**Hand-over note: desk-top satellite tracker**

The customer is a consumer brand that sells science kits to schools and families and has them made under contract. They want a pan-tilt tracker for the desk. A PC works out where a satellite is, and the tracker points a red laser at it. Volume is 20,000 a year.

What it must do:
- Follow any one pass of a low-orbit satellite from rise to set, including one straight overhead. The user may turn the stand before the pass. Pointing within 5° is good enough.
- Swing half a turn to the next pass in 1 s, without the stand shifting.
- Carry a 28 mm square camera up to 8 mm thick. Rated payload is 20 g, for which it may be fixed to a bench. It should then look at least 50° down.
- With the laser alone, stand free on a desk that slopes 5°, in any pose.

Limits:
- Stand no larger than 80 x 45 mm. Height no more than 115 mm in any pose, for the schools' storage trays.
- Head and stand together under 65 g, without the controls.
- Spare screws get lost, so they want a see-through store for them in the stand, at least 35 cm³.
- Indoor use at room temperature.

What it must fit:
- Their stock laser module: 18.5 x 15 mm board, 6 mm barrel, 5 V, 30 mA. The brand handles laser labelling.
- Their 400-point breadboard, on the 2.54 mm grid, which the controller plugs into.
- USB from the PC, and a 5 V supply with a 5.5 x 2.1 mm plug. Total draw is 7.5 W at most. Classrooms also have 9 and 12 V adaptors with the same plug, and using one by mistake must do no harm.

The maker is a small plastics moulder with a circuit-board line. Their tools take two side slides at most, and assembly is bench work with hand tools.

The designer's answer:

**What one pass asks of the head**

Seen from the ground, a low satellite's pass stays on one side of the sky. It spans at most about half a turn of azimuth, and its height runs from the horizon to 90° at most. If the user faces the stand toward the pass, I need 180° of pan and 90° of tilt. The camera adds a look downward, so I set tilt from 60° down to 90° up.

The alternative is to let the head tip over backward and cover the whole sky. The laser's top is 35.5 mm above the tilt axis and would then swing down over the pan drive. The axis would have to rise at least 28 mm, which takes the height from 103 to 131 mm, over the 115 allowed. I keep the half sky.

For the drives, steppers need homing switches and holding current. A servo carries its own position sensor. Two standard-size servos at about 40 g each would break the 65 g limit on their own, so I take two 9 g micro servos: 0.18 N·m stalled, about 0.06 N·m steady, 500°/s.

Tilt carries 20 g at 17 mm from its axis (3.4 N·mm) and its own 15 g at about 11.5 mm (1.7 N·mm). That is 5 N·mm against 60. Torque is no problem; gear play is.

**Hanging the head on one small bush**

The pan servo hangs upside down, with its spline in a cross horn screwed to the base, so the servo's case turns with the yoke. Standing it upright in the stand would put it and its lead in among the loose screws.

A ring bearing under the yoke would take the tipping load, so I check whether I need one. With 20 g aboard, the moment on the pan output is about 16 N·mm, or a couple of 4 N over the 4 mm bush. That bends the 4.4 mm spline at about 2 MPa, against some 60 for acetal, so the servo takes it alone.

The tilt axis sits 28 mm ahead of the pan axis and 27 mm above the yoke's underside. The zenith settles the height. There the tilt servo lies flat above the pan servo, its face 6.1 mm below the axis. The pan servo's top is at 19.65 mm, so 27 - 6.1 - 19.65 leaves 1.25 mm.

Tilt could hang from a single arm. But play across a 4 mm bush grows about sevenfold at the plate's far edge, 29 mm away. I use two arms: the servo's horn is sunk in a rimmed pocket on the left one, and an eye on the plate runs on a 4.4 mm pin on the right one.

**A yoke that closes round its servo**

At 20,000 a year the shaped pieces are injection moulded. A one-piece yoke would need slides for the pin, the horn pocket and the windows, plus ear screws driven down between the arms. Split down the middle, each half is drawn along the tilt axis with no slides, and the halves trap the servo by its ears. Two 2 x 12 mm screws close them through spigots that line them up. Two crush ribs in each half squeeze the case by 0.05 mm a side.

The bracket is black ABS, because it has to take self-tapping screws and flexing clips. The tilt plate is 35 x 37.5 x 2 mm. Its clip arms stand 27.9 mm apart at the root and lean in by 1°, so they pinch a 28 mm camera. There is 9.3 mm under the hooks. Slots beside the arms let core blades reach the hooks, which leaves the tool's two slides for the servo posts and the eye.

The laser board sits on the plate's top edge in hot-melt. I set it forward, so that at the zenith its header pins pass 2.85 mm above the pan servo.

**Keeping a light box on its feet**

A solid foot would be steadier, but it gives no store, and the mass limit leaves little for ballast. The stand is therefore a clear polystyrene box, 72.2 x 44.7 x 21 mm, with a snap lid. Inside it is 40.7 x 68.2 x 18.2 mm, about 50 cm³.

The worst pose is facing sideways and looking fully down. Reckoned on the lightest likely masses, 50 g in all, the centre of mass is then about 14.7 mm off the middle and 39 mm up. With a box 39.7 mm wide the flat sole would reach 18.7 mm, and it would tip at atan(4.0/39), about 6°. At 44.7 mm the sole reaches 21.2 mm, and it tips at atan(6.5/39), about 9°. The extra width weighs some 1.5 g, low in the middle; I leave that help out of the sum.

Removable tape holds the base to the lid, so the bracket can be peeled off. Four 2.2 mm holes then screw it to a bench. The base is hollow underneath to clear screw heads, so the tape grips only its front and rear rims, 2 x 22 x 1.2 = 53 mm², and slivers of the corner pads. Users should open the box by the lid, not by the head.

A servo step at full torque, 180 N·mm, would skid the box, since friction on the desk holds only about 0.58 N x 0.3 x 20 mm = 3.5 N·mm. The firmware therefore ramps each slew over 0.7 s or more. Half a turn in 1 s peaks at 360°/s. At 12.6 rad/s² and about 3 x 10⁻⁵ kg·m² it pushes back with 0.4 N·mm.

**Leads and controller**

Pan never exceeds half a turn, so free loops of the servo leads do the work of a slip ring. The tilt lead leaves forward through a notch in the plate's lower edge, between two prongs. The laser's two fine wires run down a groove that the tilt servo covers.

The controller is a 49 x 36 mm FR4 board with two eight-pin rows for the breadboard. The servos plug into keyed three-way headers and the laser into a two-way socket that takes no servo plug. Back-to-back MOSFETs block a reversed supply and cut off above about 5.7 V. One slide switch stops both drives and the laser.

**Order of assembly**

The left yoke half sits in a fixture. The tilt horn goes on, then the tilt servo with its spline screw, the pan servo, the right half and two screws. The plate, with the laser already glued on, comes on from the front with its posts astride the tilt servo. It slides its eye onto the pin and takes two ear screws. The base and its horn go on from below, with the other spline screw, and the whole bracket is pressed onto the tape. Both servos are first driven to mid travel; what the nearest spline tooth leaves over is stored as an offset. To change a servo, the same screws come out in reverse.

**Against the brief**

- One pass, rise to set: 90° of tilt is enough, but the pan isn't shown. An overhead pass takes all 180°, so the servo's travel has to be measured; if it falls short, one with more travel must be chosen. The pan horn can sit up to half a tooth, 9°, off the middle. The heading has to allow for that, and as there is no compass, the user must set it well.
- Pointing within 5°: missed. Gear play in servos of this class is 2 to 5° an axis. With 5° on both, the beam can be √(5² + 5²) = 7° off, so each axis needs a light spring that holds its gears to one side. Its pull has to be worked out, above the head's 5 N·mm on tilt, and so have its anchorages and the room for it over the whole travel.
- Half a turn in 1 s: met on speed, 360 of the servo's 500°/s. That the box stays put is to be tested.
- Camera 28 mm square, 8 mm thick: met, 9.3 mm under the hooks.
- 20 g payload: met on torque when screwed down; bush wear is to be tested. On the loose box, about 14 g in the clips tips it in the worst pose, so the instructions must have the base screwed down for a camera.
- Looking 50° down: met, 60°.
- 5° slope with the laser: about 9° by calculation. The springs' weight and the pull of the leads are not in that, so it is to be tested with both. At 5° a box 39.7 mm wide would have only 4.0 - 39 x tan 5° = 0.6 mm of footing left, and half a gram of pull at the tilt axis would use that up. At 44.7 mm wide it keeps 6.5 - 3.4 = 3.1 mm, five times the footing, so it bears about 2.5 g of pull; the test must show that the leads stay below that.
- Stand size: met, 72.2 x 44.7 mm of the 80 x 45 allowed.
- Height: met, about 103 mm of 115 at its tallest, some 30° up.
- Mass: to be weighed with the springs in. By calculation, 37 g of bracket and servos, 3 g of laser and 19.5 g of box make about 60 g, which leaves 5 g for the springs.
- Store: met, about 50 cm³ where 35 is asked.
- Laser module, breadboard and USB: met, with room for the 18.5 x 15 mm board, pin rows nine 2.54 mm steps apart and a micro-B socket. The supply's plug fits a bought barrel socket, wired to the breadboard.
- 7.5 W at 5 V: not yet sure. Two stalled servos draw 1.4 A, 7 W, and the laser and logic add about 0.3 W. That leaves only 0.2 W, so the stall current is to be measured; above 0.72 A a servo, the controller needs a current limit.
- Wrong adaptor: provided for, to be tested.
- Indoor use: met; nothing is sealed.
- Two slides, hand tools: met, with two slides for the tilt plate, two for the tray's catch beads and none for the yoke; the lid's 0.25 mm grooves spring off the core.

Three more points remain. The two servo cases touch a little over 3° past the zenith, so gear play may let them meet there; the tilt spring has to pull the head forward to prevent it. The tilt horn's screws come from inside, and pointed ones 4 mm long would stand 1.1 mm proud of the rim on the left arm. They could scratch a child, so these two are blunt and 3 mm long: enough for the 2.4 mm of arm and horn, and only 0.1 mm proud. The pan horn's two go through 2.7 mm of base and horn, so they are the same screw, and none can be mixed up. The model below still lacks the springs, and its release waits for them. And there is no brake: with the power off, only gear friction holds the pose, and the springs will pull against it. That stays open until the friction is measured and the springs are sized to stay below it.

design.py (build123d, millimetres) builds the pieces and their assembly, and ends with product, the parts list, where each made piece names the folder of its shop programs. Its other words: bodies: what moves as one, the first standing still; joins: how the copies of a body hold; joints: a tree, each at 0 in the pose drawn; cables: drawn only; order: each copy with the way it comes from, and how far; show: about six seconds of the product at work; beside: lies by the product; in_place: wound, tied or threaded where it sits; yearly: how many are made in a year; spec: the ratings, loads, sizes and flows of such a product; drives: what moves each axis; tools: tool points with their payload. Part 1 of 2:

FILE: design.py
import math

from build123d import *


DRAFT = 1  # degrees, on deep moulded walls
SLOPE = math.tan(math.radians(DRAFT))
SHUT_OFF = 3  # degrees, on edges along which one half of a mould shuts on the other
LEAD_IN = 0.3
EDGE = 0.2  # broken edges
BLEND = 0.4  # rounded edges and roots of mouldings
UP = (Align.CENTER, Align.CENTER, Align.MIN)
DOWN = (Align.CENTER, Align.CENTER, Align.MAX)

PAN_POSE = -19.5
TILT_POSE = 4
PAN_TRAVEL = (-90, 90)
TILT_TRAVEL = (-60, 90)  # with the pan, the front half of the sky; over 3 degrees past the zenith the two servo cases meet

# Box
BOX_L = 72.2
BOX_W = 44.7  # on a 5 degree slope, 39.7 would leave only 0.6 of footing
BOX_H = 21
BOX_R = 1.6
LID_H = 10.8
BOX_WALL = 1.4  # lid and tray alike
LID_LIP = 0.6  # the lid stands this proud of the tray
REBATE = 1.8
SKIRT = 0.8  # the lid's wall beside the rebate
RIM_PLAY = 0.05
RIM_INSET = SKIRT + RIM_PLAY  # the tray's rim, from the lid's outside
RIM_CHAMFER = 0.2
CATCH = 0.3  # beads on the tray's rim, in grooves of the lid's skirt: on with about 20 N, off with about 30
CATCH_L = 5
CATCH_PITCH = 30
CATCH_RISE = (0.6, 0.95, 1.05, 1.6)  # above the lid's edge: a bead's foot, its crest from and to, the end of its lead-in
TRAY_H = BOX_H - LID_H + REBATE
BOX_RIBS = 6
BOX_RIB_PITCH = 5.6
BOX_RIB = (1.8, 0.8, 3.2)  # depth, thickness, height
TAPE = (22, 60, 0.1)  # under the base and beyond both of its ends

# Base
BASE_L = 36.5
BASE_W = 32.5
BASE_T = 3
BASE_R = 3
BASE_Y = -1.5  # along the lid, so that base and collar straddle its middle
BASE_HOLES = (26, 30)
BASE_HOLE = 2.2
BASE_COUNTERBORE = (4, 1)
BASE_RECESS = 1.5  # takes the screw heads
BASE_RIM = 1.2
BASE_PAD = 6.2
COLLAR_Y = 4
COLLAR_D = 22.2
COLLAR_H = 7.2
COLLAR_WALL = 1.1
CENTRE_HOLE = 5.5
POCKET_RIB = 1  # round the cross horn
HORN_SEAT = 0.3  # the cross horn lies this deep in the plate
FIT = 0.1  # clearance a side round the horns

# Self-tapping screws: diameter, clearance hole, pilot hole
SCREW = 2
SCREW_CLEAR = 2.2
SCREW_PILOT = 1.6
SMALL_SCREW = 1.7
SMALL_CLEAR = 1.9
SMALL_PILOT = 1.3
HORN_SCREW_L = 3  # blunt, and only 0.1 proud of the tilt horn's rim; the pan servo's gear cover swings over the other two

# Micro servo of the 9 g standard
SERVO_L = 22.8
SERVO_W = 12.2
SERVO_UP = 6.8  # case top above the ears' underside
SERVO_DOWN = 15.9  # case bottom below it
SERVO_NOSE = 6.1  # output axis from the nearer end
SERVO_MID = SERVO_L / 2 - SERVO_NOSE  # from the axis to the case's middle
SERVO_SEAMS = (-1.2, -11.4)
EARS_L = 32.3
EAR_T = 2.5
EAR_PITCH = 27.8
BOSS_D = 11.6
BOSS_H = 4
GEAR_BOSS_D = 5.6
GEAR_BOSS_X = 6.4
LEAD_Z = 3.3 - SERVO_DOWN
CORE = 1.1  # one core of the flat lead
LEAD_BEND = 3 * CORE
LEAD_FAN = 16  # degrees from core to core, where the tilt lead turns flat
SPLINE_D = 4.8
SPLINE_ROOT = 4.4
SPLINE_TEETH = 20
SPLINE_H = 3
SPLINE_TOP = SERVO_UP + BOSS_H + SPLINE_H

# Horns, as they come with the servos, their long arms trimmed
HUB_D = 7
HUB_H = 3.9
HORN_T = 1.5
HORN_SOCKET = 2.8
SPLINE_GRIP = 0.02  # the socket is this much tighter than the spline, a side
HORN_RECESS = (4.6, 0.3)
HORN_FACE = SPLINE_TOP + HUB_H - HORN_SOCKET  # from the ears' underside
HORN_HOLES = (4.5, 6.5, 8.5, 10.5, 12.5)
CROSS_LONG = (9.5, 6.2, 4.4)  # reach, width at the hub, width at the tip
CROSS_SHORT = (8.4, 4)  # reach, width
PAN_SCREW_R = HORN_HOLES[1]
TILT_SCREW_R = (HORN_HOLES[1], HORN_HOLES[3])
ARM_TIP = (12.2, 2)  # centre and radius of the tilt horn's end

# Yoke: origin on the pan axis, in the cradle's underside
CRADLE_L = 35.6
CRADLE_HALF = 9.25
CRADLE_R = 2
CRADLE_FLOOR = 1.25  # under the servo's ears
CRADLE_FRONT = -SERVO_MID - CRADLE_L / 2
CRADLE_REAR = -SERVO_MID + CRADLE_L / 2
CRADLE_PLAY = 0.1  # a side, at the mouth of the servo's pocket
FLOOR_PLAY = 0.4  # likewise in the floor, whose window leans by the shut-off angle
POCKET_DEPTH = SERVO_W / 2 + 0.2
CRUSH_RIB = (0.8, 0.25, 16)  # width, height, pitch: two in each half bear on the servo's side
SPIGOT = (3.6, 1.5)  # diameter, length: round each screw, to line the halves up
SPIGOT_PLAY = 0.1
DECK_Z = 9.8
DECK_HALF = 11.2
DECK_BEVEL = 1.8  # at the seam
BEVEL_DRAFT = 1.5  # its lower edge, the parting line, then rises by the shut-off angle
SHELF = (11.7, 7.5)  # outer edge, underside
ARM_IN = 14
ARM_OUT = 16
KNEE_IN = 13.3
KNEE_OUT = 11.9
TILT_Y = -28
TILT_Z = 27
TIP_R = 5
NECK_R = 2
SHOULDER = (-13.6, 29.9)  # where the top edge turns into the slope
HEEL_Z = 9.3  # where the slope meets the rear end
WINDOW = [(-18.2, 12.5), (-3.9, 12.5), (-3.9, 14.9), (-12.2, 22.5), (-18.2, 22.5)]
WINDOW_R = 1.2
GUSSET_PITCH = 14.2
GUSSET_T = 1.3
GUSSET_H = 2.6
YOKE_SCREW_PITCH = 29.4
YOKE_SCREW_Z = 6.8
YOKE_SCREW_SEAT = 7
YOKE_COUNTERBORE = 4.2
YOKE_PILOT_DEPTH = 6.5
PIN_D = 4.4
PIN_L = 2.6
PIN_BOSS = (7, 0.2)
HORN_RIM = (0.9, 2)  # thickness, height
ARM_COUNTERBORE = (3.4, 1.1)  # sinks the horn screws' heads clear of the tilt servo

# Tilt plate: origin on the tilt axis, the face toward -y
PLATE_W = 35
PLATE_H = 37.5
PLATE_T = 2
PLATE_R = 8
PLATE_X = 0.5  # its middle, from the yoke's seam
PLATE_TOP = 27.8
PLATE_BOTTOM = PLATE_TOP - PLATE_H
PLATE_STEP = 0.2  # where it narrows to pass between the arms
PLATE_BACK = -SERVO_W / 2
PLATE_FACE = PLATE_BACK - PLATE_T
TONGUE = (-13.6, 12.8)
CAMERA = 28  # the square camera, cased or a bare board, that the clips are made for
CLIP_GAP = CAMERA - 0.1  # at the root; the arms lean in, and pinch it at any thickness
CLIP_T = 1.3
CLIP_W = 15.2  # at the root; both edges lean by the shut-off angle, to 14 at the tip
CLIP_L = 11.3
CLIP_Z = 10.5
HOOK = (0.5, 2)  # depth, length
SLOT = (3.2, CLIP_W)
LIP_T = 1.2
LIP_H = 2.5
TOP_LIP = (PLATE_X, 25.8, 15)  # x, z, length
LOW_LIP = (-1.8, -6.6, 7.5)
NOTCH = (8.7, 3.6, 3.9)  # x, width, depth: leads the tilt lead and the laser's wires out in front of the yoke's arm
NOTCH_MOUTH = (2, 0.7)  # width, depth: the lead goes in on edge and lies flat behind it
WIRE_GROOVE = (1.6, 0.8, 20)  # width, depth, upper end: the tilt servo covers it and holds the laser's wires in
PRONG = (1.6, 2, 4)
EAR_SEAT = HORN_FACE - HORN_T - ARM_OUT  # the posts' face
POST_T = 2.6
POST_R = (EAR_PITCH - SERVO_L) / 2 - FIT  # the posts take the servo's case between them
POST_BOSS = (4.2, 3)  # takes the whole ear screw
POST_FOOT = 26.5  # top of the upper post's root
EYE_IN = ARM_OUT + PIN_BOSS[1] + 0.4  # end play
EYE_OUT = PLATE_X + PLATE_W / 2
EYE_R = 4.5
EYE_HOLE = PIN_D + 0.25
EYE_FOOT = 11.5

# Laser module of the KY-008 pattern: its board lies on the plate's top edge
BOARD_T = 1.6
LASER_BOARD = (15, 18.5)
LASER_BOARD_Y = -7.5  # set level and forward, nearly balanced, so that at the zenith its pins stay over 2 clear of the pan servo
GLUE_GAP = 0.1  # the bond line, with the board pressed down
BEAD = (16, 7.5, 2.7)  # hot-melt under the board
SADDLE = (0.8, 3, 11)  # hot-melt over the barrel: skin, length, foot
DAB = (8.4, 3.2, 2.8)  # hot-melt over the header's tails: strain relief for the two wires
RESISTOR = (2, 1.25, 0.5)  # 0805
RESISTORS = [(-4.5, 2), (4.5, 2)]
BARREL_D = 6
BARREL_Y = -2.5  # its rear face, on the board
BARREL_BODY = 3.3
BARREL_NECK = (4.5, 0.5)  # diameter, width: between the body and the focus sleeve
BARREL_BORE = 2.5
LASER_L = 10.5
APERTURE = 3.2
LENS = (3.9, 0.8, 0.3)  # diameter, edge, crown
LENS_Z = 9
DIODE_FLANGE = (3.3, 1)  # TO-33 can
DIODE_CAN = (2.3, 1.8)
DIODE_LEAD = 0.4
DIODE_PITCH = 1.8
DIODE_BACK = 2.2  # from the barrel to the leads' holes
DIODE_HOLE = 0.7
LASER_HEADER_Y = 6.2
BENT_PIN = (4.3, 5.8)  # height, reach

# Headers, plugs and breadboard: the 2.54 mm grid with 0.64 mm square pins
PITCH = 2.54
POST = 0.64
SPRUNG = 0.03  # by this much spring leaves grip a pin or shell
CONTACT = POST - SPRUNG
POST_OUT = 6
POST_TAIL = 3
POST_HOLE = 1
PLUG_H = 14
PLUG_KEY = 0.8  # two bevelled corners, as on JR servo plugs
SHROUD = (1, 0.1, 7)  # wall, play, depth
PH_PITCH = 2  # JST PH, two ways: the laser's socket and plug
PH_POST = (0.5, 3.4, 3.5)  # square, tail, height above the socket's floor
PH_HOLE = 0.75
PH_SOCKET = (5.9, 4.5, 6)
PH_FLOOR = 1.2
PH_WALL = 0.5
PH_PLUG = (5.8, 4.5, 6.8)
PH_KEY = 1.2
BREADBOARD = (82.5, 54.6, 9)  # 400 points
BREADBOARD_CORNER = (62.7, -45.6)
BREADBOARD_TURN = -69
COLUMNS = 30
ROWS = [(1.5 + k) * PITCH for k in range(5)]
RAILS = (8.5 * PITCH, 9.5 * PITCH)
CONTACT_DEPTH = 7

# Controller
CONTROLLER = (49, 36)
CONTROLLER_MIDDLE = (-2.5, 6)  # from the middle of its pin rows, and from the breadboard's channel
CONTROLLER_R = 1.5
CONTROLLER_X = 10 * PITCH
CONTROLLER_PINS = 8
CONTROLLER_ROWS = (-ROWS[2], ROWS[4])
SOCKET_Y = 19.5  # one row along the rear edge, with finger room before and behind
SERVO_HEADERS = [(-15, SOCKET_Y), (0, SOCKET_Y)]  # pan, tilt
LASER_SOCKET = (15, SOCKET_Y)
USB_X = -24.3  # the socket's footprint
USB_SHELL = (6.85, 1.8, 6.5)  # USB micro-B
USB_SOCKET = (7.5, 2.5, 5)
USB_MOUTH = USB_X - 3.4
USB_GRIP = (10.6, 7, 20)
HOST_SHELL = (12, 4.5, 12)  # USB A
HOST_GRIP = (16, 8, 28)
USB_CABLE = 3.6
INLET = (14, 12, 36)  # 5.5 x 2.1 barrel socket with screw terminals
INLET_PITCH = 5
JUMPER = 1.4
FINE_WIRE = 0.6


def catches(length):
    """Four beads along the long sides, from z = 0 at the lid's edge. The lead-in rises at 29 degrees, the back at 41."""
    root = BOX_W / 2 - RIM_INSET
    foot, low, high, top = CATCH_RISE
    with BuildPart(mode=Mode.PRIVATE) as beads:
        with BuildSketch(Plane.XZ.offset(CATCH_PITCH / 2), Plane.XZ.offset(-CATCH_PITCH / 2)):
            Polygon((root, foot), (root + CATCH, low), (root + CATCH, high), (root, top), align=None)
            mirror(about=Plane.YZ)
        extrude(amount=length / 2, both=True)
    return beads.part


def make_box_tray():
    width, length = BOX_W - 2 * LID_LIP, BOX_L - 2 * LID_LIP
    depth, thick, high = BOX_RIB
    with BuildPart() as tray:
        with BuildSketch(Plane.XY.offset(TRAY_H - REBATE)):
            RectangleRounded(width, length, BOX_R - LID_LIP)
        extrude(amount=REBATE - TRAY_H, taper=DRAFT)
        fillet(tray.edges().group_by(Axis.Z)[0], BLEND)
        with BuildSketch(Plane.XY.offset(TRAY_H - REBATE)):  # rim
            RectangleRounded(BOX_W - 2 * RIM_INSET, BOX_L - 2 * RIM_INSET, BOX_R - RIM_INSET)
        extrude(amount=REBATE)
        chamfer(tray.edges().group_by(Axis.Z)[-1], RIM_CHAMFER)
        with BuildSketch(Plane.XY.offset(TRAY_H)):
            RectangleRounded(width - 2 * BOX_WALL, length - 2 * BOX_WALL, 0.6)
        extrude(amount=BOX_WALL - TRAY_H, taper=DRAFT, mode=Mode.SUBTRACT)
        fillet(tray.faces().filter_by(Plane.XY).sort_by(Axis.Z)[1].edges(), BLEND)
        with BuildSketch(Plane.XY.offset(BOX_WALL)):  # ribs along both long walls
            with GridLocations(width - BOX_WALL - depth - 0.6, BOX_RIB_PITCH, 2, BOX_RIBS):
                Rectangle(depth + 0.6, thick + 0.15)
        extrude(amount=high, taper=DRAFT)
        with Locations((0, 0, TRAY_H - REBATE)):
            add(catches(CATCH_L))
    return tray.part


def make_box_lid():
    with BuildPart() as lid:
        with BuildSketch():
            RectangleRounded(BOX_W, BOX_L, BOX_R)
        extrude(amount=LID_H, taper=DRAFT)
        fillet(lid.edges().group_by(Axis.Z)[-1], 0.5)
        with BuildSketch():
            RectangleRounded(BOX_W - 2 * BOX_WALL, BOX_L - 2 * BOX_WALL, 0.6)
        extrude(amount=LID_H - BOX_WALL, taper=DRAFT, mode=Mode.SUBTRACT)
        fillet(lid.faces().filter_by(Plane.XY).sort_by(Axis.Z)[1].edges(), BLEND)
        with BuildSketch():  # rebate for the tray's rim
            RectangleRounded(BOX_W - 2 * SKIRT, BOX_L - 2 * SKIRT, BOX_R - SKIRT)
        extrude(amount=REBATE, mode=Mode.SUBTRACT)
        add(catches(CATCH_L + 1), mode=Mode.SUBTRACT)
    return lid.part


def make_mounting_tape():
    with BuildPart() as tape:
        Box(*TAPE, align=UP)
    return tape.part


def cross_outline(grow=0.0, run_on=0.0):
    """The cross horn's outline, wider by grow a side and with its long arms longer by run_on."""
    reach, root, tip = CROSS_LONG
    short, wide = CROSS_SHORT
    end = tip / 2 - run_on * (root - tip) / 2 / reach + grow
    with BuildSketch(mode=Mode.PRIVATE) as outline:
        Circle(HUB_D / 2 + grow)
        Polygon((reach + run_on, -end), (reach + run_on, end), (0, root / 2 + grow), (-reach - run_on, end), (-reach - run_on, -end), (0, -root / 2 - grow), align=None)
        SlotOverall(2 * (short + 2 * run_on), wide + 2 * grow, rotation=90)
    return outline.sketch


def make_base():
    with BuildPart() as base:
        with BuildSketch():
            RectangleRounded(BASE_W, BASE_L, BASE_R)
        extrude(amount=BASE_T, taper=DRAFT)
        fillet(base.edges().group_by(Axis.Z)[-1], BLEND)
        with BuildSketch():  # leaves a rim and four corner pads
            Rectangle(BASE_W - 2 * BASE_RIM, BASE_L - 2 * BASE_RIM)
            with GridLocations(BASE_W - BASE_PAD + 2, BASE_L - BASE_PAD + 2, 2, 2):
                RectangleRounded(BASE_PAD + 2, BASE_PAD + 2, BASE_R, mode=Mode.SUBTRACT)
        extrude(amount=BASE_RECESS, mode=Mode.SUBTRACT)
        collar = Plane((0, COLLAR_Y, BASE_T))
        with BuildSketch(collar):
            Circle(COLLAR_D / 2 + COLLAR_H * SLOPE / 2)
        extrude(amount=COLLAR_H, taper=DRAFT)
        with BuildSketch(collar.offset(COLLAR_H)):
            Circle(COLLAR_D / 2 - COLLAR_WALL)
        extrude(amount=-COLLAR_H, taper=DRAFT, mode=Mode.SUBTRACT)
        fillet(base.edges().filter_by(GeomType.CIRCLE).filter_by(lambda edge: edge.is_closed), EDGE)
        with BuildSketch(collar):  # ribs that clock the cross horn
            add(cross_outline(FIT + POCKET_RIB, 2))
            add(cross_outline(FIT, 3), mode=Mode.SUBTRACT)
            Circle((COLLAR_D - COLLAR_WALL) / 2, mode=Mode.INTERSECT)
        extrude(amount=HORN_T)
        with BuildSketch(collar):
            add(cross_outline(FIT, FIT))
        extrude(amount=-HORN_SEAT, mode=Mode.SUBTRACT)
        with Locations(collar):
            Hole(CENTRE_HOLE / 2, BASE_T)
            with PolarLocations(PAN_SCREW_R, 4):
                Hole(SMALL_CLEAR / 2, BASE_T / 2 + 0.1)
        with Locations((0, 0, BASE_T)):
            with GridLocations(*BASE_HOLES, 2, 2):
                CounterBoreHole(BASE_HOLE / 2, BASE_COUNTERBORE[0] / 2, BASE_COUNTERBORE[1])
    return base.part


def spline_outline(play=0.0):
    """The 4.8 mm, 20-tooth spline of micro servos."""
    radii = (SPLINE_D / 2 + play, SPLINE_ROOT / 2 + play)
    step = math.pi / SPLINE_TEETH
    with BuildSketch(mode=Mode.PRIVATE) as outline:
        Polygon(*[(radii[k % 2] * math.cos(k * step), radii[k % 2] * math.sin(k * step)) for k in range(2 * SPLINE_TEETH)], align=None)
    return outline.sketch


def horn(outline, holes):
    """A horn with its flat face on z = 0 and its splined hub above."""
    with BuildPart() as part:
        extrude(outline, amount=HORN_T)
        Cylinder(HUB_D / 2 - FIT, HUB_H, align=UP)
        chamfer(part.edges().group_by(Axis.Z)[-1], 0.2)
        with BuildSketch(Plane.XY.offset(HUB_H)):
            add(spline_outline(-SPLINE_GRIP))
        extrude(amount=-HORN_SOCKET, mode=Mode.SUBTRACT)
        with Locations((0, 0, HUB_H)):
            Cone(SPLINE_ROOT / 2 - 0.05, SPLINE_D / 2 + 0.1, LEAD_IN, align=DOWN, mode=Mode.SUBTRACT)
        Cylinder(HORN_RECESS[0] / 2, HORN_RECESS[1], align=UP, mode=Mode.SUBTRACT)
        Hole(SCREW_CLEAR / 2)
        with Locations(*holes):
            Hole(SMALL_PILOT / 2)
    return part.part


def make_pan_horn():
    return horn(cross_outline(), [(x * r, y * r) for x, y in ((1, 0), (0, 1), (-1, 0), (0, -1)) for r in HORN_HOLES[:2]])


def arm_outline(grow=0.0):
    """The tilt horn's outline along +x, wider by grow all round."""
    reach, tip = ARM_TIP
    hub, tip = HUB_D / 2 + grow, tip + grow
    sine = (hub - tip) / reach
    cosine = math.sqrt(1 - sine**2)
    with BuildSketch(mode=Mode.PRIVATE) as outline:
        with BuildLine():
            ThreePointArc((hub * sine, hub * cosine), (-hub, 0), (hub * sine, -hub * cosine))
            Line((hub * sine, -hub * cosine), (reach + tip * sine, -tip * cosine))
            ThreePointArc((reach + tip * sine, -tip * cosine), (reach + tip, 0), (reach + tip * sine, tip * cosine))
            Line((reach + tip * sine, tip * cosine), (hub * sine, hub * cosine))
        make_face()
    return outline.sketch


def make_tilt_horn():
    return horn(arm_outline(), [(r, 0) for r in HORN_HOLES])


YOKE_TOP = TILT_Z + TIP_R + 1
YOKE_OUTSIDE = [(0, -1), (CRADLE_HALF, -1), (CRADLE_HALF, SHELF[1]), (SHELF[0], SHELF[1] + 0.1), (ARM_OUT, KNEE_OUT), (ARM_OUT, YOKE_TOP)]
YOKE_INSIDE = [(ARM_IN, YOKE_TOP), (ARM_IN, KNEE_IN), (DECK_HALF, DECK_Z), (0, DECK_Z - DECK_HALF * SLOPE)]


def deck_bevels():
    """What is cut from both ends of the deck, out to the slanted band."""
    with BuildPart(mode=Mode.PRIVATE) as bevels:
        with BuildSketch(Plane.YZ):
            with Locations((CRADLE_FRONT, DECK_Z), (CRADLE_REAR, DECK_Z)):
                RegularPolygon(DECK_BEVEL, 4)
        extrude(amount=ARM_IN, taper=BEVEL_DRAFT)
        split(bisect_by=Plane((DECK_HALF, 0, DECK_Z), z_dir=(DECK_Z - KNEE_IN, 0, ARM_IN - DECK_HALF)))
    return bevels.part


def servo_pocket():
    """Half of the room for the pan servo and its ears, open to the seam."""
    wide, high, pitch = CRUSH_RIB
    ears = (-SERVO_MID, CRADLE_FLOOR + EAR_T / 2)
    with BuildPart(mode=Mode.PRIVATE) as pocket:
        for grow, depth, taper in ((0, POCKET_DEPTH, DRAFT / 2), (LEAD_IN, LEAD_IN, 45)):
            play = 2 * (CRADLE_PLAY + grow)
            with BuildSketch(Plane.YZ):
                with Locations(ears):
                    Rectangle(SERVO_L + play, DECK_Z, align=(Align.CENTER, Align.MIN))
            extrude(amount=depth, taper=taper)
        with BuildSketch(Plane.YZ):  # window in the floor
            with Locations(ears):
                Rectangle(SERVO_L + 2 * FLOOR_PLAY, 2 * EAR_T, align=(Align.CENTER, Align.MAX))
        extrude(amount=POCKET_DEPTH, taper=SHUT_OFF)
        with BuildSketch(Plane.YZ):
            with Locations(ears):
                Rectangle(EARS_L + 4 * CRADLE_PLAY, EAR_T + POCKET_DEPTH * SLOPE)
        extrude(amount=POCKET_DEPTH, taper=DRAFT / 2)
        with BuildSketch(Plane.XY.offset(CRADLE_FLOOR / 2)):
            with Locations((POCKET_DEPTH, -SERVO_MID)):
                with GridLocations(1, pitch, 1, 2):
                    Ellipse(high, wide / 2)
        extrude(amount=DECK_Z - 2 * CRADLE_FLOOR, mode=Mode.SUBTRACT)
    return pocket.part


def yoke_half():
    """What both halves share, on the +x side of the seam."""
    lean = math.atan2(SHOULDER[1] - TILT_Z, SHOULDER[0] - TILT_Y) + math.acos(TIP_R / math.dist(SHOULDER, (TILT_Y, TILT_Z)))
    crown = (TILT_Y + TIP_R * math.cos(lean), TILT_Z + TIP_R * math.sin(lean))
    with BuildPart(mode=Mode.PRIVATE) as half:
        with BuildSketch(Plane.YZ) as side:
            with BuildLine():
                Polyline((TILT_Y, TILT_Z - TIP_R), (CRADLE_FRONT, TILT_Z - TIP_R), (CRADLE_FRONT, 0), (CRADLE_REAR, 0), (CRADLE_REAR, HEEL_Z), SHOULDER, crown)
                ThreePointArc(crown, (TILT_Y - TIP_R, TILT_Z), (TILT_Y, TILT_Z - TIP_R))
            make_face()
            fillet(side.vertices().group_by(Axis.Y)[0], CRADLE_R)
            fillet(side.vertices().sort_by_distance((CRADLE_FRONT, TILT_Z - TIP_R))[0], NECK_R)
            fillet(side.vertices().sort_by_distance(SHOULDER)[0], NECK_R)
        extrude(amount=ARM_OUT, taper=DRAFT)
        fillet(half.faces().sort_by(Axis.X)[-1].edges(), BLEND)
        with BuildSketch(Plane.XZ) as section:  # cradle, shelf, slanted band and arm
            Polygon(*YOKE_OUTSIDE, *YOKE_INSIDE, align=None)
            fillet(section.vertices().sort_by_distance(YOKE_OUTSIDE[2])[0], BLEND)
        extrude(amount=CRADLE_L, both=True, mode=Mode.INTERSECT)
        add(deck_bevels(), mode=Mode.SUBTRACT)
        with BuildSketch(Plane.XZ.offset(SERVO_MID - GUSSET_PITCH / 2), Plane.XZ.offset(SERVO_MID + GUSSET_PITCH / 2)):
            Polygon((CRADLE_HALF, SHELF[1] - GUSSET_H), (SHELF[0], SHELF[1] + 0.1), (CRADLE_HALF, SHELF[1] + 0.1), align=None)
        extrude(amount=GUSSET_T / 2, both=True)
        with BuildSketch(Plane.YZ.offset(ARM_OUT)) as window:
            Polygon(*WINDOW, align=None)
            fillet(window.vertices(), WINDOW_R)
        extrude(amount=DECK_HALF - ARM_OUT, taper=DRAFT, mode=Mode.SUBTRACT)
        fillet(half.faces().sort_by(Axis.X)[-1].inner_wires()[0].edges(), BLEND)
        add(servo_pocket(), mode=Mode.SUBTRACT)
    return half.part


YOKE_SCREWS = [(-SERVO_MID + side * YOKE_SCREW_PITCH / 2, YOKE_SCREW_Z) for side in (-1, 1)]


def make_yoke_pin_half():
    with BuildPart() as half:
        add(yoke_half())
        with Locations(Plane.YZ.offset(ARM_OUT)):
            with Locations((TILT_Y, TILT_Z)):
                Cylinder(PIN_BOSS[0] / 2, PIN_BOSS[1], align=UP)
                Cylinder(PIN_D / 2, PIN_L, align=UP)
        chamfer(half.edges().group_by(Axis.X)[-1], LEAD_IN)
        with BuildSketch(Plane.YZ.offset(YOKE_SCREW_SEAT)):
            with Locations(*YOKE_SCREWS):
                Circle(YOKE_COUNTERBORE / 2)
        extrude(amount=ARM_OUT - YOKE_SCREW_SEAT, taper=-DRAFT / 2, mode=Mode.SUBTRACT)
        with Locations(Plane.YZ):
            with Locations(*YOKE_SCREWS):
                Cylinder(SCREW_CLEAR / 2, YOKE_SCREW_SEAT, align=UP, mode=Mode.SUBTRACT)
                Cylinder((SPIGOT[0] + SPIGOT_PLAY) / 2, SPIGOT[1] + EDGE, align=UP, mode=Mode.SUBTRACT)
    return half.part


def make_yoke_horn_half():
    thick, high = HORN_RIM
    with BuildPart() as half:
        add(yoke_half())
        seat = Plane((ARM_OUT, TILT_Y, TILT_Z), x_dir=(0, 1, 0), z_dir=(1, 0, 0))
        with BuildSketch(seat.offset(-BLEND)):  # rim round the horn
            add(arm_outline(FIT + thick))
        extrude(amount=high + BLEND, taper=DRAFT)
        with BuildSketch(seat):
            add(arm_outline(FIT))
        extrude(amount=high, taper=-DRAFT, mode=Mode.SUBTRACT)
        chamfer(half.edges().group_by(Axis.X)[-1], 0.2)
        with Locations(Plane.YZ.offset(ARM_IN)):
            with Locations((TILT_Y, TILT_Z)):
                Cylinder(HUB_D / 2, ARM_OUT - ARM_IN, align=UP, mode=Mode.SUBTRACT)
            with Locations(*[(TILT_Y + r, TILT_Z) for r in TILT_SCREW_R]):
                Cylinder(SMALL_CLEAR / 2, ARM_OUT - ARM_IN, align=UP, mode=Mode.SUBTRACT)
                Cylinder(ARM_COUNTERBORE[0] / 2, ARM_COUNTERBORE[1], align=UP, mode=Mode.SUBTRACT)
        spigots = Plane.YZ.offset(-SPIGOT[1])
        with Locations(spigots):
            with Locations(*YOKE_SCREWS):
                Cylinder(SPIGOT[0] / 2, SPIGOT[1], align=UP)
        chamfer(half.edges().group_by(Axis.X)[0], LEAD_IN)
        with Locations(spigots):
            with Locations(*YOKE_SCREWS):
                Cone(SCREW_PILOT / 2 + 0.04, SCREW_PILOT / 2 - 0.04, SPIGOT[1] + YOKE_PILOT_DEPTH, align=UP, mode=Mode.SUBTRACT)
                Cone(SCREW_PILOT / 2 + LEAD_IN, SCREW_PILOT / 2, LEAD_IN, align=UP, mode=Mode.SUBTRACT)
        mirror(about=Plane.YZ, mode=Mode.REPLACE)
    return half.part


EAR_HOLES = (SERVO_MID - EAR_PITCH / 2, SERVO_MID + EAR_PITCH / 2)  # from the output axis, along the case
EYE_FLANK = Plane((EYE_IN - SERVO_W / 2 * SLOPE, PLATE_BACK, 0), z_dir=(1, -SLOPE, 0))
SLOTS = [(PLATE_X + side * (CLIP_GAP - SLOT[0]) / 2, CLIP_Z) for side in (-1, 1)]


def clip_arm():
    """One clip arm with its hook, on the +x side of the plate's middle. It leans in by the draft."""
    root, deep, long = CLIP_GAP / 2, *HOOK
    neck, tip = root - (CLIP_L - long) * SLOPE, root - CLIP_L * SLOPE
    with BuildPart(mode=Mode.PRIVATE) as clip:
        with BuildSketch():
            Polygon((root, 0), (neck, long - CLIP_L), (neck - deep, long - CLIP_L), (neck - deep + 0.05, long - CLIP_L - 0.6), (tip + 0.3, -CLIP_L),
                    (tip + CLIP_T, -CLIP_L), (root + CLIP_T, 0), align=None)
        extrude(amount=CLIP_W, both=True)
        with BuildSketch(Plane.XZ):
            Rectangle(PLATE_W, CLIP_W)
        extrude(amount=CLIP_L, taper=SHUT_OFF, mode=Mode.INTERSECT)
    return clip.part


def lug(centre, radius, low, high):
    """Side outline of a post or eye: a round end at centre, on a foot from low to high on the plate's back."""
    ends = []
    for foot, side in ((low, 1), (high, -1)):
        way = math.atan2(foot - centre, PLATE_BACK) + side * math.acos(radius / math.hypot(PLATE_BACK, foot - centre))
        ends.append((radius * math.cos(way), centre + radius * math.sin(way)))
    with BuildSketch(mode=Mode.PRIVATE) as outline:
        with BuildLine():
            Polyline(ends[1], (PLATE_BACK, high), (PLATE_BACK, low), ends[0])
            ThreePointArc(ends[0], (radius, centre), ends[1])
        make_face()
    return outline.sketch


def wire_groove():
    """The way of the laser's wires down the plate's back, to the notch."""
    wide, deep, top = WIRE_GROOVE
    low = PLATE_BOTTOM + NOTCH[2] / 2
    with BuildPart(mode=Mode.PRIVATE) as groove:
        with BuildSketch(Plane.XZ.offset(-PLATE_BACK)):
            with Locations((NOTCH[0], (top + low) / 2)):
                SlotOverall(top - low, wide, rotation=90)
        extrude(amount=deep)
    return groove.part


def make_tilt_plate():
    left, right = PLATE_X - PLATE_W / 2, PLATE_X + PLATE_W / 2
    notch_x, notch_w, notch_d = NOTCH
    back, face = Plane.XZ.offset(-PLATE_BACK), Plane.XZ.offset(-PLATE_FACE)
    with BuildPart(mode=Mode.PRIVATE) as eye:
        with BuildSketch(Plane.YZ.offset(EYE_OUT)):
            add(lug(0, EYE_R, PLATE_STEP, EYE_FOOT))
        extrude(amount=ARM_OUT - EYE_OUT)
        split(bisect_by=EYE_FLANK)
        with Locations(Plane.YZ.offset(EYE_OUT)):
            CounterSinkHole(EYE_HOLE / 2, EYE_HOLE / 2 + 0.2)
    with BuildPart() as plate:
        with BuildSketch(back) as outline:
            Polygon((left, PLATE_TOP), (left, PLATE_STEP), (TONGUE[0], PLATE_STEP), (TONGUE[0], PLATE_BOTTOM), (TONGUE[1], PLATE_BOTTOM),
                    (TONGUE[1], PLATE_STEP), (right, PLATE_STEP), (right, PLATE_TOP), align=None)
            fillet(outline.vertices().group_by(Axis.Y)[-1], PLATE_R)
            fillet(outline.vertices().group_by(Axis.Y)[0], 1)
            fillet(outline.vertices().filter_by_position(Axis.Y, PLATE_STEP - 0.1, PLATE_STEP + 0.1).sort_by(Axis.X)[:3], 0.8)
        extrude(amount=PLATE_T, taper=DRAFT)
        fillet(plate.faces().sort_by(Axis.Y)[0].edges(), BLEND)
        with BuildSketch(back):  # slots that free the hooks, and the cable notch
            with Locations(*SLOTS):
                Rectangle(*SLOT)
            with Locations((notch_x, PLATE_BOTTOM + (notch_d + NOTCH_MOUTH[1]) / 2)):
                RectangleRounded(notch_w, notch_d - NOTCH_MOUTH[1], BLEND)
            with Locations((notch_x, PLATE_BOTTOM)):
                Rectangle(NOTCH_MOUTH[0], notch_d)
        extrude(amount=PLATE_T, mode=Mode.SUBTRACT)
        add(wire_groove(), mode=Mode.SUBTRACT)
        with Locations((PLATE_X, PLATE_FACE, CLIP_Z)):
            add(clip_arm())
            add(clip_arm(), rotation=(0, 180, 0))
        with BuildSketch(face):
            for x, z, length in (TOP_LIP, LOW_LIP):
                with Locations((x, z)):
                    Rectangle(length, LIP_T)
        extrude(amount=LIP_H, taper=2 * DRAFT)
        chamfer(plate.edges(Select.LAST).group_by(Axis.Y)[0].filter_by(Axis.X), LEAD_IN)
        with BuildSketch(face):
            with Locations((notch_x, PLATE_BOTTOM + notch_d / 2)):
                with GridLocations(notch_w + PRONG[0] + 0.2, 1, 2, 1):
                    RectangleRounded(PRONG[0], PRONG[1], 0.5)
        extrude(amount=PRONG[2], taper=2 * DRAFT)
        chamfer(plate.edges(Select.LAST).group_by(Axis.Y)[0], LEAD_IN)
        with BuildSketch(Plane.YZ.offset(EAR_SEAT)):  # posts for the servo's ears
            add(lug(EAR_HOLES[0], POST_R, PLATE_BOTTOM, EAR_HOLES[0] + POST_R))
            add(lug(EAR_HOLES[1], POST_R, EAR_HOLES[1] - POST_R, POST_FOOT))
        extrude(amount=POST_T)
        with BuildSketch(Plane.YZ.offset(EAR_SEAT + POST_T)):
            with Locations(*[(0, z) for z in EAR_HOLES]):
                Circle(POST_BOSS[0] / 2)
        extrude(amount=POST_BOSS[1], taper=DRAFT)
        with Locations(*[Plane((EAR_SEAT, 0, z), z_dir=(-1, 0, 0)) for z in EAR_HOLES]):
            CounterSinkHole(SCREW_PILOT / 2, SCREW_PILOT / 2 + 0.2, POST_T + POST_BOSS[1])
        add(eye.part)
    return plate.part


def make_servo_case():
    """Gear cover, middle case and bottom cover. Inside: brushed motor, four spur stages of 260:1, 5k potentiometer and driver board."""
    with BuildPart() as case:
        with BuildSketch(Plane.XY.offset(-SERVO_DOWN)):
            with Locations((-SERVO_MID, 0)):
                RectangleRounded(SERVO_L, SERVO_W, 0.8)
        extrude(amount=SERVO_DOWN + SERVO_UP)
        chamfer(case.edges().group_by(Axis.Z)[0], 0.6)
        fillet(case.edges().group_by(Axis.Z)[-1], 0.4)
        with BuildSketch(*[Plane.XY.offset(z) for z in SERVO_SEAMS]):
            with Locations((-SERVO_MID, 0)):
                Rectangle(SERVO_L + 1, SERVO_W + 1)
                RectangleRounded(SERVO_L - 0.4, SERVO_W - 0.4, 0.6, mode=Mode.SUBTRACT)
        extrude(amount=0.2, mode=Mode.SUBTRACT)
        with BuildSketch():  # ears with slotted holes
            with Locations((-SERVO_MID, 0)):
                RectangleRounded(EARS_L, SERVO_W, 0.8)
                with GridLocations(EAR_PITCH, 1, 2, 1):
                    Circle(SCREW_CLEAR / 2, mode=Mode.SUBTRACT)
                with GridLocations(EARS_L, 1, 2, 1):
                    Rectangle(EARS_L - EAR_PITCH, 1.1, mode=Mode.SUBTRACT)
        extrude(amount=EAR_T)
        with BuildSketch(Plane.XY.offset(SERVO_UP)):  # covers over the output gear and the last pinion
            Circle(BOSS_D / 2 - 0.15)
            with Locations((-GEAR_BOSS_X / 2, 0)):
                SlotCenterToCenter(GEAR_BOSS_X, GEAR_BOSS_D)
        extrude(amount=BOSS_H)
        chamfer(case.edges().group_by(Axis.Z)[-1], 0.3)
        with Locations((0, 0, SERVO_UP + BOSS_H)):
            Cylinder(SPLINE_D / 2 + 0.05, BOSS_H, align=DOWN, mode=Mode.SUBTRACT)  # the output's plain bush
        with Locations((-SERVO_MID, 0, -SERVO_DOWN)):  # four case screws, sunk in the corners
            with GridLocations(SERVO_L - 3, SERVO_W - 3, 2, 2):
                Box(3.2, 3.2, 1.2, align=UP, mode=Mode.SUBTRACT)
                with Locations((0, 0, 0.3)):
                    Cylinder(1.1, 1, align=UP)
                    Box(1.4, 0.35, 0.8, mode=Mode.SUBTRACT)
                    Box(0.35, 1.4, 0.8, mode=Mode.SUBTRACT)
        with Locations((SERVO_NOSE, 0, LEAD_Z)):
            Box(2, 3 * CORE + 0.6, CORE + 0.4, mode=Mode.SUBTRACT)  # where the lead comes out
    return case.part


def make_servo_output():
    with BuildPart() as output:
        with Locations((0, 0, SERVO_UP)):
            Cylinder(SPLINE_D / 2, BOSS_H + 0.3, align=UP)
        with BuildSketch(Plane.XY.offset(SPLINE_TOP)):
            add(spline_outline())
        extrude(amount=-SPLINE_H)
        with Locations((0, 0, SPLINE_TOP)):
            Hole(SCREW_PILOT / 2, 5)
    return output.part


def tapping_screw(d, length, blunt=False):
    """Pan head with a cross recess; the face that bears is on z = 0."""
    tip, point = (0.35 * d, 0.15 * d) if blunt else (0.1 * d, 0.8 * d)
    head, high = 0.95 * d, 0.83 * d
    with BuildPart() as screw:
        with BuildSketch(Plane.XZ) as half:
            Polygon((0, -length), (tip, -length), (d / 2, point - length), (d / 2, 0), (head, 0), (head, high), (0, high), align=None)
            fillet(half.vertices().sort_by_distance((head, high))[0], 0.4 * d)
        revolve(axis=Axis.Z)
        with BuildSketch(Plane.XY.offset(high)):
            Rectangle(1.1 * d, 0.28 * d)
            Rectangle(0.28 * d, 1.1 * d)
        extrude(amount=-0.5 * d, mode=Mode.SUBTRACT)
    return screw.part


def make_yoke_screw():
    return tapping_screw(SCREW, 12, blunt=True)


def make_ear_screw():
    return tapping_screw(SCREW, 8)


def make_spline_screw():
    return tapping_screw(SCREW, 5, blunt=True)


def make_horn_screw():
    return tapping_screw(SMALL_SCREW, HORN_SCREW_L, blunt=True)


DIODE_HOLES = [(side * DIODE_PITCH / 2, BARREL_Y + DIODE_BACK) for side in (-1, 1)]


def pin_row(count):
    return [(k - (count - 1) / 2) * PITCH for k in range(count)]


def make_laser_board():
    with BuildPart() as board:
        with BuildSketch():
            Rectangle(*LASER_BOARD)
            with Locations(*[(x, LASER_HEADER_Y) for x in pin_row(3)]):
                Circle(POST_HOLE / 2, mode=Mode.SUBTRACT)
            with Locations(*DIODE_HOLES):
                Circle(DIODE_HOLE / 2, mode=Mode.SUBTRACT)
        extrude(amount=BOARD_T)
        with Locations(*[(x, y, BOARD_T) for x, y in RESISTORS]):
            Box(*RESISTOR, align=UP)
    return board.part


def make_laser_barrel():
    """Body and focus sleeve, focused and locked as sold."""
    body, neck, bore, seat = BARREL_D / 2, BARREL_NECK[0] / 2, BARREL_BORE / 2, DIODE_FLANGE[0] / 2
    sleeve = BARREL_BODY + BARREL_NECK[1]
    with BuildPart() as barrel:
        with BuildSketch(Plane.XZ) as half:
            Polygon((seat, 0), (body, 0), (body, BARREL_BODY), (neck, BARREL_BODY), (neck, sleeve), (body, sleeve), (body, LASER_L), (APERTURE / 2, LASER_L),
                    (APERTURE / 2, LENS_Z + LENS[1]), (LENS[0] / 2, LENS_Z + LENS[1]), (LENS[0] / 2, LENS_Z), (bore, LENS_Z), (bore, DIODE_FLANGE[1]),
                    (seat, DIODE_FLANGE[1]), align=None)
            chamfer(half.vertices().group_by(Axis.X)[-1], EDGE)
        revolve(axis=Axis.Z)
    return barrel.part


def make_lens():
    d, edge, crown = LENS
    dome = APERTURE / 2 - 0.1
    with BuildPart() as lens:
        with BuildSketch(Plane.XZ):
            with BuildLine():
                Polyline((0, edge + crown), (0, 0), (d / 2, 0), (d / 2, edge), (dome, edge))
                TangentArc((0, edge + crown), (dome, edge), tangent=(1, 0))
            make_face()
        revolve(axis=Axis.Z)
    return lens.part


def make_laser_diode():
    """The beam leaves along +z; both leads are bent toward -y, down through the board."""
    drop = BARREL_D / 2 + BOARD_T - 0.05
    with BuildPart() as diode:
        Cylinder(DIODE_FLANGE[0] / 2, DIODE_FLANGE[1], align=UP)
        Cylinder(DIODE_CAN[0] / 2, DIODE_FLANGE[1] + DIODE_CAN[1], align=UP)
        for x, _ in DIODE_HOLES:
            with BuildLine():
                FilletPolyline((x, 0, 0), (x, 0, -DIODE_BACK), (x, -drop, -DIODE_BACK), radius=0.8)
            with BuildSketch():
                with Locations((x, 0)):
                    Circle(DIODE_LEAD / 2)
            sweep()
    return diode.part


def make_bent_header_pin():
    high, reach = BENT_PIN
    with BuildPart() as pin:
        with BuildLine():
            FilletPolyline((0, 0, -POST_TAIL), (0, 0, high), (0, reach, high), radius=0.9)
        with BuildSketch(Plane.XY.offset(-POST_TAIL)):
            Rectangle(POST, POST)
        sweep()
    return pin.part


def header_bar(count):
    """The moulded bar of a pin header, along x on z = 0."""
    with BuildPart(mode=Mode.PRIVATE) as bar:
        with BuildSketch() as cells:
            Rectangle(count * PITCH, PITCH)
            with GridLocations(PITCH, PITCH, count + 1, 2):
                RegularPolygon(0.4, 4, mode=Mode.SUBTRACT)
        extrude(cells.sketch, amount=PITCH)
    return bar.part


def make_bent_header_bar():
    with BuildPart() as bar:
        add(header_bar(3))
        with GridLocations(PITCH, 1, 3, 1):
            Box(POST, POST, PITCH, align=UP, mode=Mode.SUBTRACT)
    return bar.part


def make_glue_bead():
    """Hot-melt between the plate's top edge and the laser board, in the plate's coordinates."""
    wide, deep, high = BEAD
    with BuildPart() as bead:
        with Locations((PLATE_X, PLATE_BACK + 1 - deep / 2, PLATE_TOP + GLUE_GAP)):
            Box(wide, deep, high, align=DOWN)
        fillet(bead.edges().filter_by(Plane.XY, reverse=True) + bead.edges().group_by(Axis.Z)[0], 1.4)
        add(make_tilt_plate(), mode=Mode.SUBTRACT)
    return bead.part


def make_glue_saddle():
    """Hot-melt over the barrel's rear end; the board's top is y = -BARREL_D / 2."""
    skin, length, foot = SADDLE
    floor, outer = -BARREL_D / 2, BARREL_D / 2 + skin
    with BuildPart() as saddle:
        with BuildSketch(Plane.XY.offset(0.2)):
            with BuildLine():
                ThreePointArc((outer, 0), (0, outer), (-outer, 0))
                TangentArc((-outer, 0), (-foot / 2, floor), tangent=(0, -1))
                Line((-foot / 2, floor), (foot / 2, floor))
                TangentArc((outer, 0), (foot / 2, floor), tangent=(0, -1))
            make_face()
        extrude(amount=length - 0.2)
        fillet([e for e in saddle.edges().filter_by(GeomType.CIRCLE)], 0.5)
        Hole(BARREL_D / 2 + 0.01)
    return saddle.part


WIRE_DROP = POST_TAIL - BOARD_T + FINE_WIRE / 2  # the laser's wires lie across the tails' ends, this far under its board


def make_glue_dab():
    """It hangs under the laser board, whose underside is z = 0."""
    with BuildPart() as dab:
        Box(*DAB, align=DOWN)
        fillet(dab.edges().filter_by(Axis.Z) + dab.edges().group_by(Axis.Z)[0], 1)
        with GridLocations(PITCH, 1, 3, 1):
            Box(POST, POST, POST_TAIL - BOARD_T, align=DOWN, mode=Mode.SUBTRACT)
        with Locations(*[Plane((side * PITCH, -side * FINE_WIRE * 0.6, -WIRE_DROP), z_dir=(1, 0, 0)) for side in (-1, 1)]):
            Cylinder(FINE_WIRE / 2 + 0.02, DAB[0], align=UP, mode=Mode.SUBTRACT)
    return dab.part


def make_breadboard():
    length, width, high = BREADBOARD
    columns = pin_row(COLUMNS)
    rail_columns = [x for k, x in enumerate(pin_row(COLUMNS - 1)) if k % 6 != 5]
    points = [(x, side * y) for side in (-1, 1) for xs, ys in ((columns, ROWS), (rail_columns, RAILS)) for x in xs for y in ys]
    with BuildPart() as board:
        Box(length, width, high, align=UP)
        with Locations((0, 0, high)):
            Box(length, 2.6, 2.5, align=DOWN, mode=Mode.SUBTRACT)  # centre channel
            with GridLocations(1, 14 * PITCH, 1, 2):
                Box(length, 0.4, 0.5, align=DOWN, mode=Mode.SUBTRACT)  # seams of the rail strips
        with GridLocations(length - 21, width, 2, 2):
            Box(2, 2.4, high - 3, align=UP, mode=Mode.SUBTRACT)  # slots that link boards
        with Locations(*[(x, y, high) for x, y in points]):
            Box(CONTACT, CONTACT, CONTACT_DEPTH, align=DOWN, mode=Mode.SUBTRACT)
    return board.part


CONTROLLER_HOLES = ([(x, y) for y in CONTROLLER_ROWS for x in pin_row(CONTROLLER_PINS)]
                    + [(x + dx, y) for x, y in SERVO_HEADERS for dx in pin_row(3)])


def make_controller_board():
    with BuildPart() as board:
        with BuildSketch():
            with Locations(CONTROLLER_MIDDLE):
                RectangleRounded(*CONTROLLER, CONTROLLER_R)
            with Locations(*CONTROLLER_HOLES):
                Circle(POST_HOLE / 2, mode=Mode.SUBTRACT)
            with Locations(LASER_SOCKET):
                with GridLocations(PH_PITCH, 1, 2, 1):
                    Circle(PH_HOLE / 2, mode=Mode.SUBTRACT)
        extrude(amount=BOARD_T)
    return board.part


def make_breadboard_header():
    with BuildPart() as part:
        add(header_bar(CONTROLLER_PINS))
        with Locations(*[(x, 0, -POST_TAIL) for x in pin_row(CONTROLLER_PINS)]):
            Box(POST, POST, POST_TAIL + PITCH + POST_OUT, align=UP)
    return part.part


def plug_outline(grow=0.0):
    """A servo plug's section, wider by grow a side."""
    with BuildSketch(mode=Mode.PRIVATE) as outline:
        Rectangle(3 * PITCH + 0.2 + 2 * grow, PITCH + 2 * grow)
        chamfer(outline.vertices().group_by(Axis.Y)[-1], PLUG_KEY)
    return outline.sketch


def make_servo_header():
    """The shroud follows the plug's bevels, so the plug goes in one way only."""
    wall, play, depth = SHROUD
    with BuildPart() as part:
        with BuildSketch():
            add(plug_outline(play + wall))
        extrude(amount=PITCH + depth)
        with BuildSketch(Plane.XY.offset(PITCH)):
            add(plug_outline(play))
        extrude(amount=depth, mode=Mode.SUBTRACT)
        chamfer(part.faces().sort_by(Axis.Z)[-1].inner_wires()[0].edges(), LEAD_IN)
        with Locations(*[(x, 0, -POST_TAIL) for x in pin_row(3)]):
            Box(POST, POST, POST_TAIL + PITCH + POST_OUT, align=UP)
    return part.part


def make_servo_plug():
    """The mouth is on z = 0."""
    with BuildPart() as part:
        extrude(plug_outline(), amount=PLUG_H)
        with GridLocations(PITCH, 1, 3, 1):
            Box(CONTACT, CONTACT, POST_OUT + 0.5, align=UP, mode=Mode.SUBTRACT)
            with Locations((0, -PITCH / 2, PLUG_H * 0.4)):
                Box(1.4, 0.6, 2.4, mode=Mode.SUBTRACT)  # latch windows
    return part.part


def make_laser_socket():
    long, wide, high = PH_SOCKET
    post, tail, proud = PH_POST
    with BuildPart() as socket:
        Box(long, wide, high, align=UP)
        with Locations((0, 0, PH_FLOOR)):
            Box(long - 2 * PH_WALL, wide - 2 * PH_WALL, high, align=UP, mode=Mode.SUBTRACT)
            with Locations((0, -wide / 2)):
                Box(PH_KEY + 2 * FIT, wide, high, align=UP, mode=Mode.SUBTRACT)  # keyway
        with Locations((0, 0, -tail)):
            with GridLocations(PH_PITCH, 1, 2, 1):
                Box(post, post, tail + PH_FLOOR + proud, align=UP)
    return socket.part

def make_laser_plug():
    """The mouth is on z = 0."""
    long, wide, high = PH_PLUG
    post, _, proud = PH_POST
    with BuildPart() as part:
        Box(PH_SOCKET[0] - 2 * (PH_WALL + FIT), wide - 2 * (PH_WALL + FIT), high, align=UP)
        with Locations((0, -wide / 4)):
            Box(PH_KEY, wide / 2, high, align=UP)  # key
        chamfer(part.edges().group_by(Axis.Z)[0], LEAD_IN)
        with Locations((0, 0, high)):
            Box(long, wide, 1, align=DOWN)  # grip
        with GridLocations(PH_PITCH, 1, 2, 1):
            Box(post - SPRUNG, post - SPRUNG, proud + 0.5, align=UP, mode=Mode.SUBTRACT)
    return part.part


def make_jumper_pin():
    with BuildPart() as pin:
        Box(PITCH - 0.04, PITCH - 0.04, PLUG_H, align=UP)
        Box(POST, POST, POST_OUT, align=DOWN)
        with Locations((0, -PITCH / 2, PLUG_H * 0.4)):
            Box(1.4, 0.6, 2.4, mode=Mode.SUBTRACT)
    return pin.part


def make_usb_socket():
    """The mouth is at the origin and faces -x; the board's top is z = 0."""
    wide, high, long = USB_SOCKET
    with BuildPart() as socket:
        Box(long, wide, high, align=(Align.MIN, Align.CENTER, Align.MIN))
        with Locations((0, 0, high / 2)):
            Box(long - 1, USB_SHELL[0], USB_SHELL[1] - SPRUNG, align=(Align.MIN, Align.CENTER, Align.CENTER), mode=Mode.SUBTRACT)
    return socket.part


def usb_plug(shell, grip):
    """The grip's front is at the origin, the shell points to +x."""
    wide, high, long = grip
    with BuildPart() as part:
        Box(long - 7, wide, high, align=(Align.MAX, Align.CENTER, Align.CENTER))
        fillet(part.edges().filter_by(Axis.X), 0.3 * high)
        with Locations(Plane.YZ.offset(-long)):
            Cone(USB_CABLE / 2 + 0.4, USB_CABLE / 2 + 1.2, 7, align=UP)  # strain relief
        Box(shell[2], shell[0], shell[1], align=(Align.MIN, Align.CENTER, Align.CENTER))
    return part.part


def make_usb_plug():
    return usb_plug(USB_SHELL, USB_GRIP)


def make_host_plug():
    return usb_plug(HOST_SHELL, HOST_GRIP)


def make_supply_inlet():
    """The terminals face -x at the origin, the barrel socket +x; it lies on z = 0."""
    wide, high, long = INLET
    with BuildPart() as inlet:
        Box(long / 2, wide, high, align=(Align.MIN, Align.CENTER, Align.MIN))
        fillet(inlet.edges().filter_by(Axis.X), 1.5)
        with Locations(Plane((long, 0, high / 2), z_dir=(1, 0, 0))):
            Cylinder(high / 2 - 0.8, long / 2, align=DOWN)
            Cylinder(5.6 / 2, 9.5, align=DOWN, mode=Mode.SUBTRACT)
            with Locations((0, 0, -1.5)):
                Cylinder(1, 8, align=DOWN)
        with GridLocations(1, INLET_PITCH, 1, 2):
            with Locations((0, 0, high / 3)):
                Box(4, 2.6, 2.6, mode=Mode.SUBTRACT)  # wire entries
            with Locations((4, 0, high)):
                Hole(1.6, 2)  # clamp screws
    return inlet.part


# Places
BASE = Location((0, BASE_Y, BOX_H + TAPE[2]))
PAN_HORN = BASE * Location((0, COLLAR_Y, BASE_T - HORN_SEAT))
YOKE = PAN_HORN * Location((0, 0, HORN_FACE - EAR_T - CRADLE_FLOOR), (0, 0, PAN_POSE))
PAN_SERVO = YOKE * Plane((0, 0, CRADLE_FLOOR + EAR_T), x_dir=(0, 1, 0), z_dir=(0, 0, -1)).location
TILT_HORN = YOKE * Plane((EAR_SEAT - HORN_FACE, TILT_Y, TILT_Z), x_dir=(0, 1, 0), z_dir=(1, 0, 0)).location
PLATE = YOKE * Location((0, TILT_Y, TILT_Z), (-TILT_POSE, 0, 0))
TILT_SERVO = PLATE * Plane((EAR_SEAT, 0, 0), x_dir=(0, 0, -1), z_dir=(-1, 0, 0)).location
OUTPUT_IN_HORN = Location((0, 0, HORN_FACE), (180, 0, 0))
SCREW_IN_HORN = Location((0, 0, HORN_RECESS[1]), (180, 0, 0))
LASER_CARD = PLATE * Location((PLATE_X, LASER_BOARD_Y, PLATE_TOP + GLUE_GAP))
BENT_HEADER = LASER_CARD * Location((0, LASER_HEADER_Y, BOARD_T))
LASER = LASER_CARD * Location((0, BARREL_Y, BOARD_T + BARREL_D / 2), (90, 0, 0))
BENCH = Location((*BREADBOARD_CORNER, 0), (0, 0, BREADBOARD_TURN)) * Location((BREADBOARD[0] / 2, BREADBOARD[1] / 2, 0))
GRID = BENCH * Location((0, 0, BREADBOARD[2]))
CARD = GRID * Location((CONTROLLER_X, 0, PITCH))
HEADERS = [CARD * Location((x, y, BOARD_T)) for x, y in SERVO_HEADERS]
PLUGS = [place * Location((0, 0, PITCH)) for place in HEADERS]
SOCKET = CARD * Location((*LASER_SOCKET, BOARD_T))
LASER_PLUG = SOCKET * Location((0, 0, PH_FLOOR))
USB = CARD * Location((USB_MOUTH + USB_SOCKET[2] - 1 - USB_SHELL[2], 0, BOARD_T + USB_SOCKET[1] / 2))
HOST = Location((66, -150, HOST_GRIP[1] / 2))
SUPPLY = BENCH * Location((2, 37, 0))
RAIL_END = -(COLUMNS - 2) / 2 * PITCH
VIN_COLUMN = CONTROLLER_X + pin_row(CONTROLLER_PINS)[-1]  # ground is the pin before it
JUMPER_PINS = [GRID * Location((RAIL_END, -y)) for y in RAILS]  # ground, +5 V


def at(place, *point):
    return (place * Location(point)).position


def way(place, *direction):
    return at(place, *direction) - place.position


def headings(points, start, end):
    return [Vector(w).normalized() for w in (start, *((b - a).normalized() + (c - b).normalized() for a, b, c in zip(points, points[1:], points[2:])), end)]


def strand(d, finish, route):
    """A cable through route, a list of (body, point, heading)."""
    return {"d": d, "finish": finish, "through": [[body, list(Vector(point)), list(Vector(heading).normalized())] for body, point, heading in route]}


def lead_route(servo, body, held, loop, plug_place):
    """A flat lead's middle from a servo to its plug, as (body, point, heading, the way from brown to orange). The free loop finds its own headings."""
    held = [(body, at(servo, SERVO_NOSE - 1, 0, LEAD_Z), way(servo, 1, 0, 0), way(servo, 0, 1, 0)), *held]
    loop = [*loop, ("stand", at(plug_place, 0, 0, PLUG_H), way(plug_place, PITCH / CORE, 0, 0))]
    ways = headings([held[-1][1], *(Vector(point) for _, point, _ in loop)], held[-1][2], (0, 0, -1))
    square = lambda across, heading: (across - heading * across.dot(heading)).normalized() * across.length
    return held + [(on, Vector(point), heading, square(Vector(across), heading)) for (on, point, across), heading in zip(loop, ways[1:])]


def servo_lead(route, bend=lambda k: []):
    """Three cores side by side. bend: the points of each core's own bend behind the outlet."""
    cores = {k: [(on, point + across * k * CORE, heading) for on, point, heading, across in route] for k in (-1, 0, 1)}
    return [strand(CORE, f"{colour} plastic", [cores[k][0], *bend(k), *cores[k][1:]]) for k, colour in ((-1, "#4a2418"), (0, "#c0281e"), (1, "#f08020"))]


def on_plate(point, *directions):
    return ("plate", at(PLATE, *point), *(way(PLATE, *direction).normalized() for direction in directions))


def forward_bend(start, radius, fan=0.0):
    """Middle and end of a quarter circle on the plate, from straight down at start to forward, turned inboard by fan."""
    ahead, down = Vector(0, -1, 0).rotate(Axis.Z, -fan), Vector(0, 0, -1)
    return [on_plate(Vector(start) + (ahead * (1 - math.cos(a)) + down * math.sin(a)) * radius, ahead * math.sin(a) + down * math.cos(a)) for a in (math.pi / 4, math.pi / 2)]


def tilt_bend(k):
    return forward_bend((EAR_SEAT - LEAD_Z, -k * CORE, 1 - SERVO_NOSE), LEAD_BEND, (k + 1) * LEAD_FAN)


# The tilt lead turns forward under the servo, runs flat through the notch and between the prongs, and only then bends out to the side,
#   so that it passes the yoke's arm at every tilt
NOTCH_Z = 1 - SERVO_NOSE - LEAD_BEND
PRONG_TIP = PLATE_FACE - PRONG[2]
TILT_HELD = [
    on_plate((NOTCH[0], PLATE_BACK - PLATE_T / 2, NOTCH_Z), (0, -1, 0), (-1, 0, 0)),
    on_plate((NOTCH[0], PRONG_TIP + 1.3, NOTCH_Z), (0, -1, 0), (-1, 0, 0)),
    on_plate((NOTCH[0] + 1.7, PRONG_TIP - 2.7, NOTCH_Z + 0.2), (1, -1, 0.1), (-0.65, -0.65, 0.4)),
    on_plate((NOTCH[0] + 6.5, PRONG_TIP - 4.7, NOTCH_Z + 1), (1, -0.1, 0.15), (-0.15, -0.5, 0.85)),
]
TILT_ROUTE = lead_route(TILT_SERVO, "plate", TILT_HELD, [
    ("yoke", at(YOKE, 31.5, -46, 21.8), (0.3, 0.3, 0.9)),
    ("stand", (50, -59, 43.5), (0.3, 0.4, -0.9)),
    ("stand", (63.5, -59.5, 36), (0.6, -0.8, 0)),
    ("stand", (52, -56, 23), (0.5, -0.8, -0.3)),
    ("stand", (47, -56, 8), (0.8, -0.6, 0)),
    ("stand", (48, -69.5, 2), (-1, 0, 0)),
    ("stand", (53, -93, 2), (-1, -0.3, 0)),
    ("stand", (78, -110, 14), (-0.4, -0.9, 0)),
    ("stand", at(PLUGS[1], 4, -14, PLUG_H + 14), way(PLUGS[1], 1.3, 0, 0)),
], PLUGS[1])
PAN_ROUTE = lead_route(PAN_SERVO, "yoke", [], [
    ("yoke", at(YOKE, 9, 16, 15), way(YOKE, 0, 0.9, 0.4)),
    ("yoke", at(YOKE, 22.5, 2, 10), way(YOKE, 0.9, 0.4, 0)),
    ("yoke", at(YOKE, 33, -12, 10.3), (0.8, 0.3, -0.5)),
    ("stand", (34, -40, 41.5), (0.5, 0.1, -0.9)),
    ("stand", (43.5, -62, 27), (0.4, 0.7, -0.6)),
    ("stand", (56, -68, 19), (0, 0.7, -0.7)),
    ("stand", (73, -75, 13.5), (0.3, 0.7, -0.7)),
    ("stand", (91, -92, 30), (0.8, 0.6, 0)),
    ("stand", at(PLUGS[0], 6, -10, PLUG_H + 26), way(PLUGS[0], 1.3, 0, 0)),
], PLUGS[0])
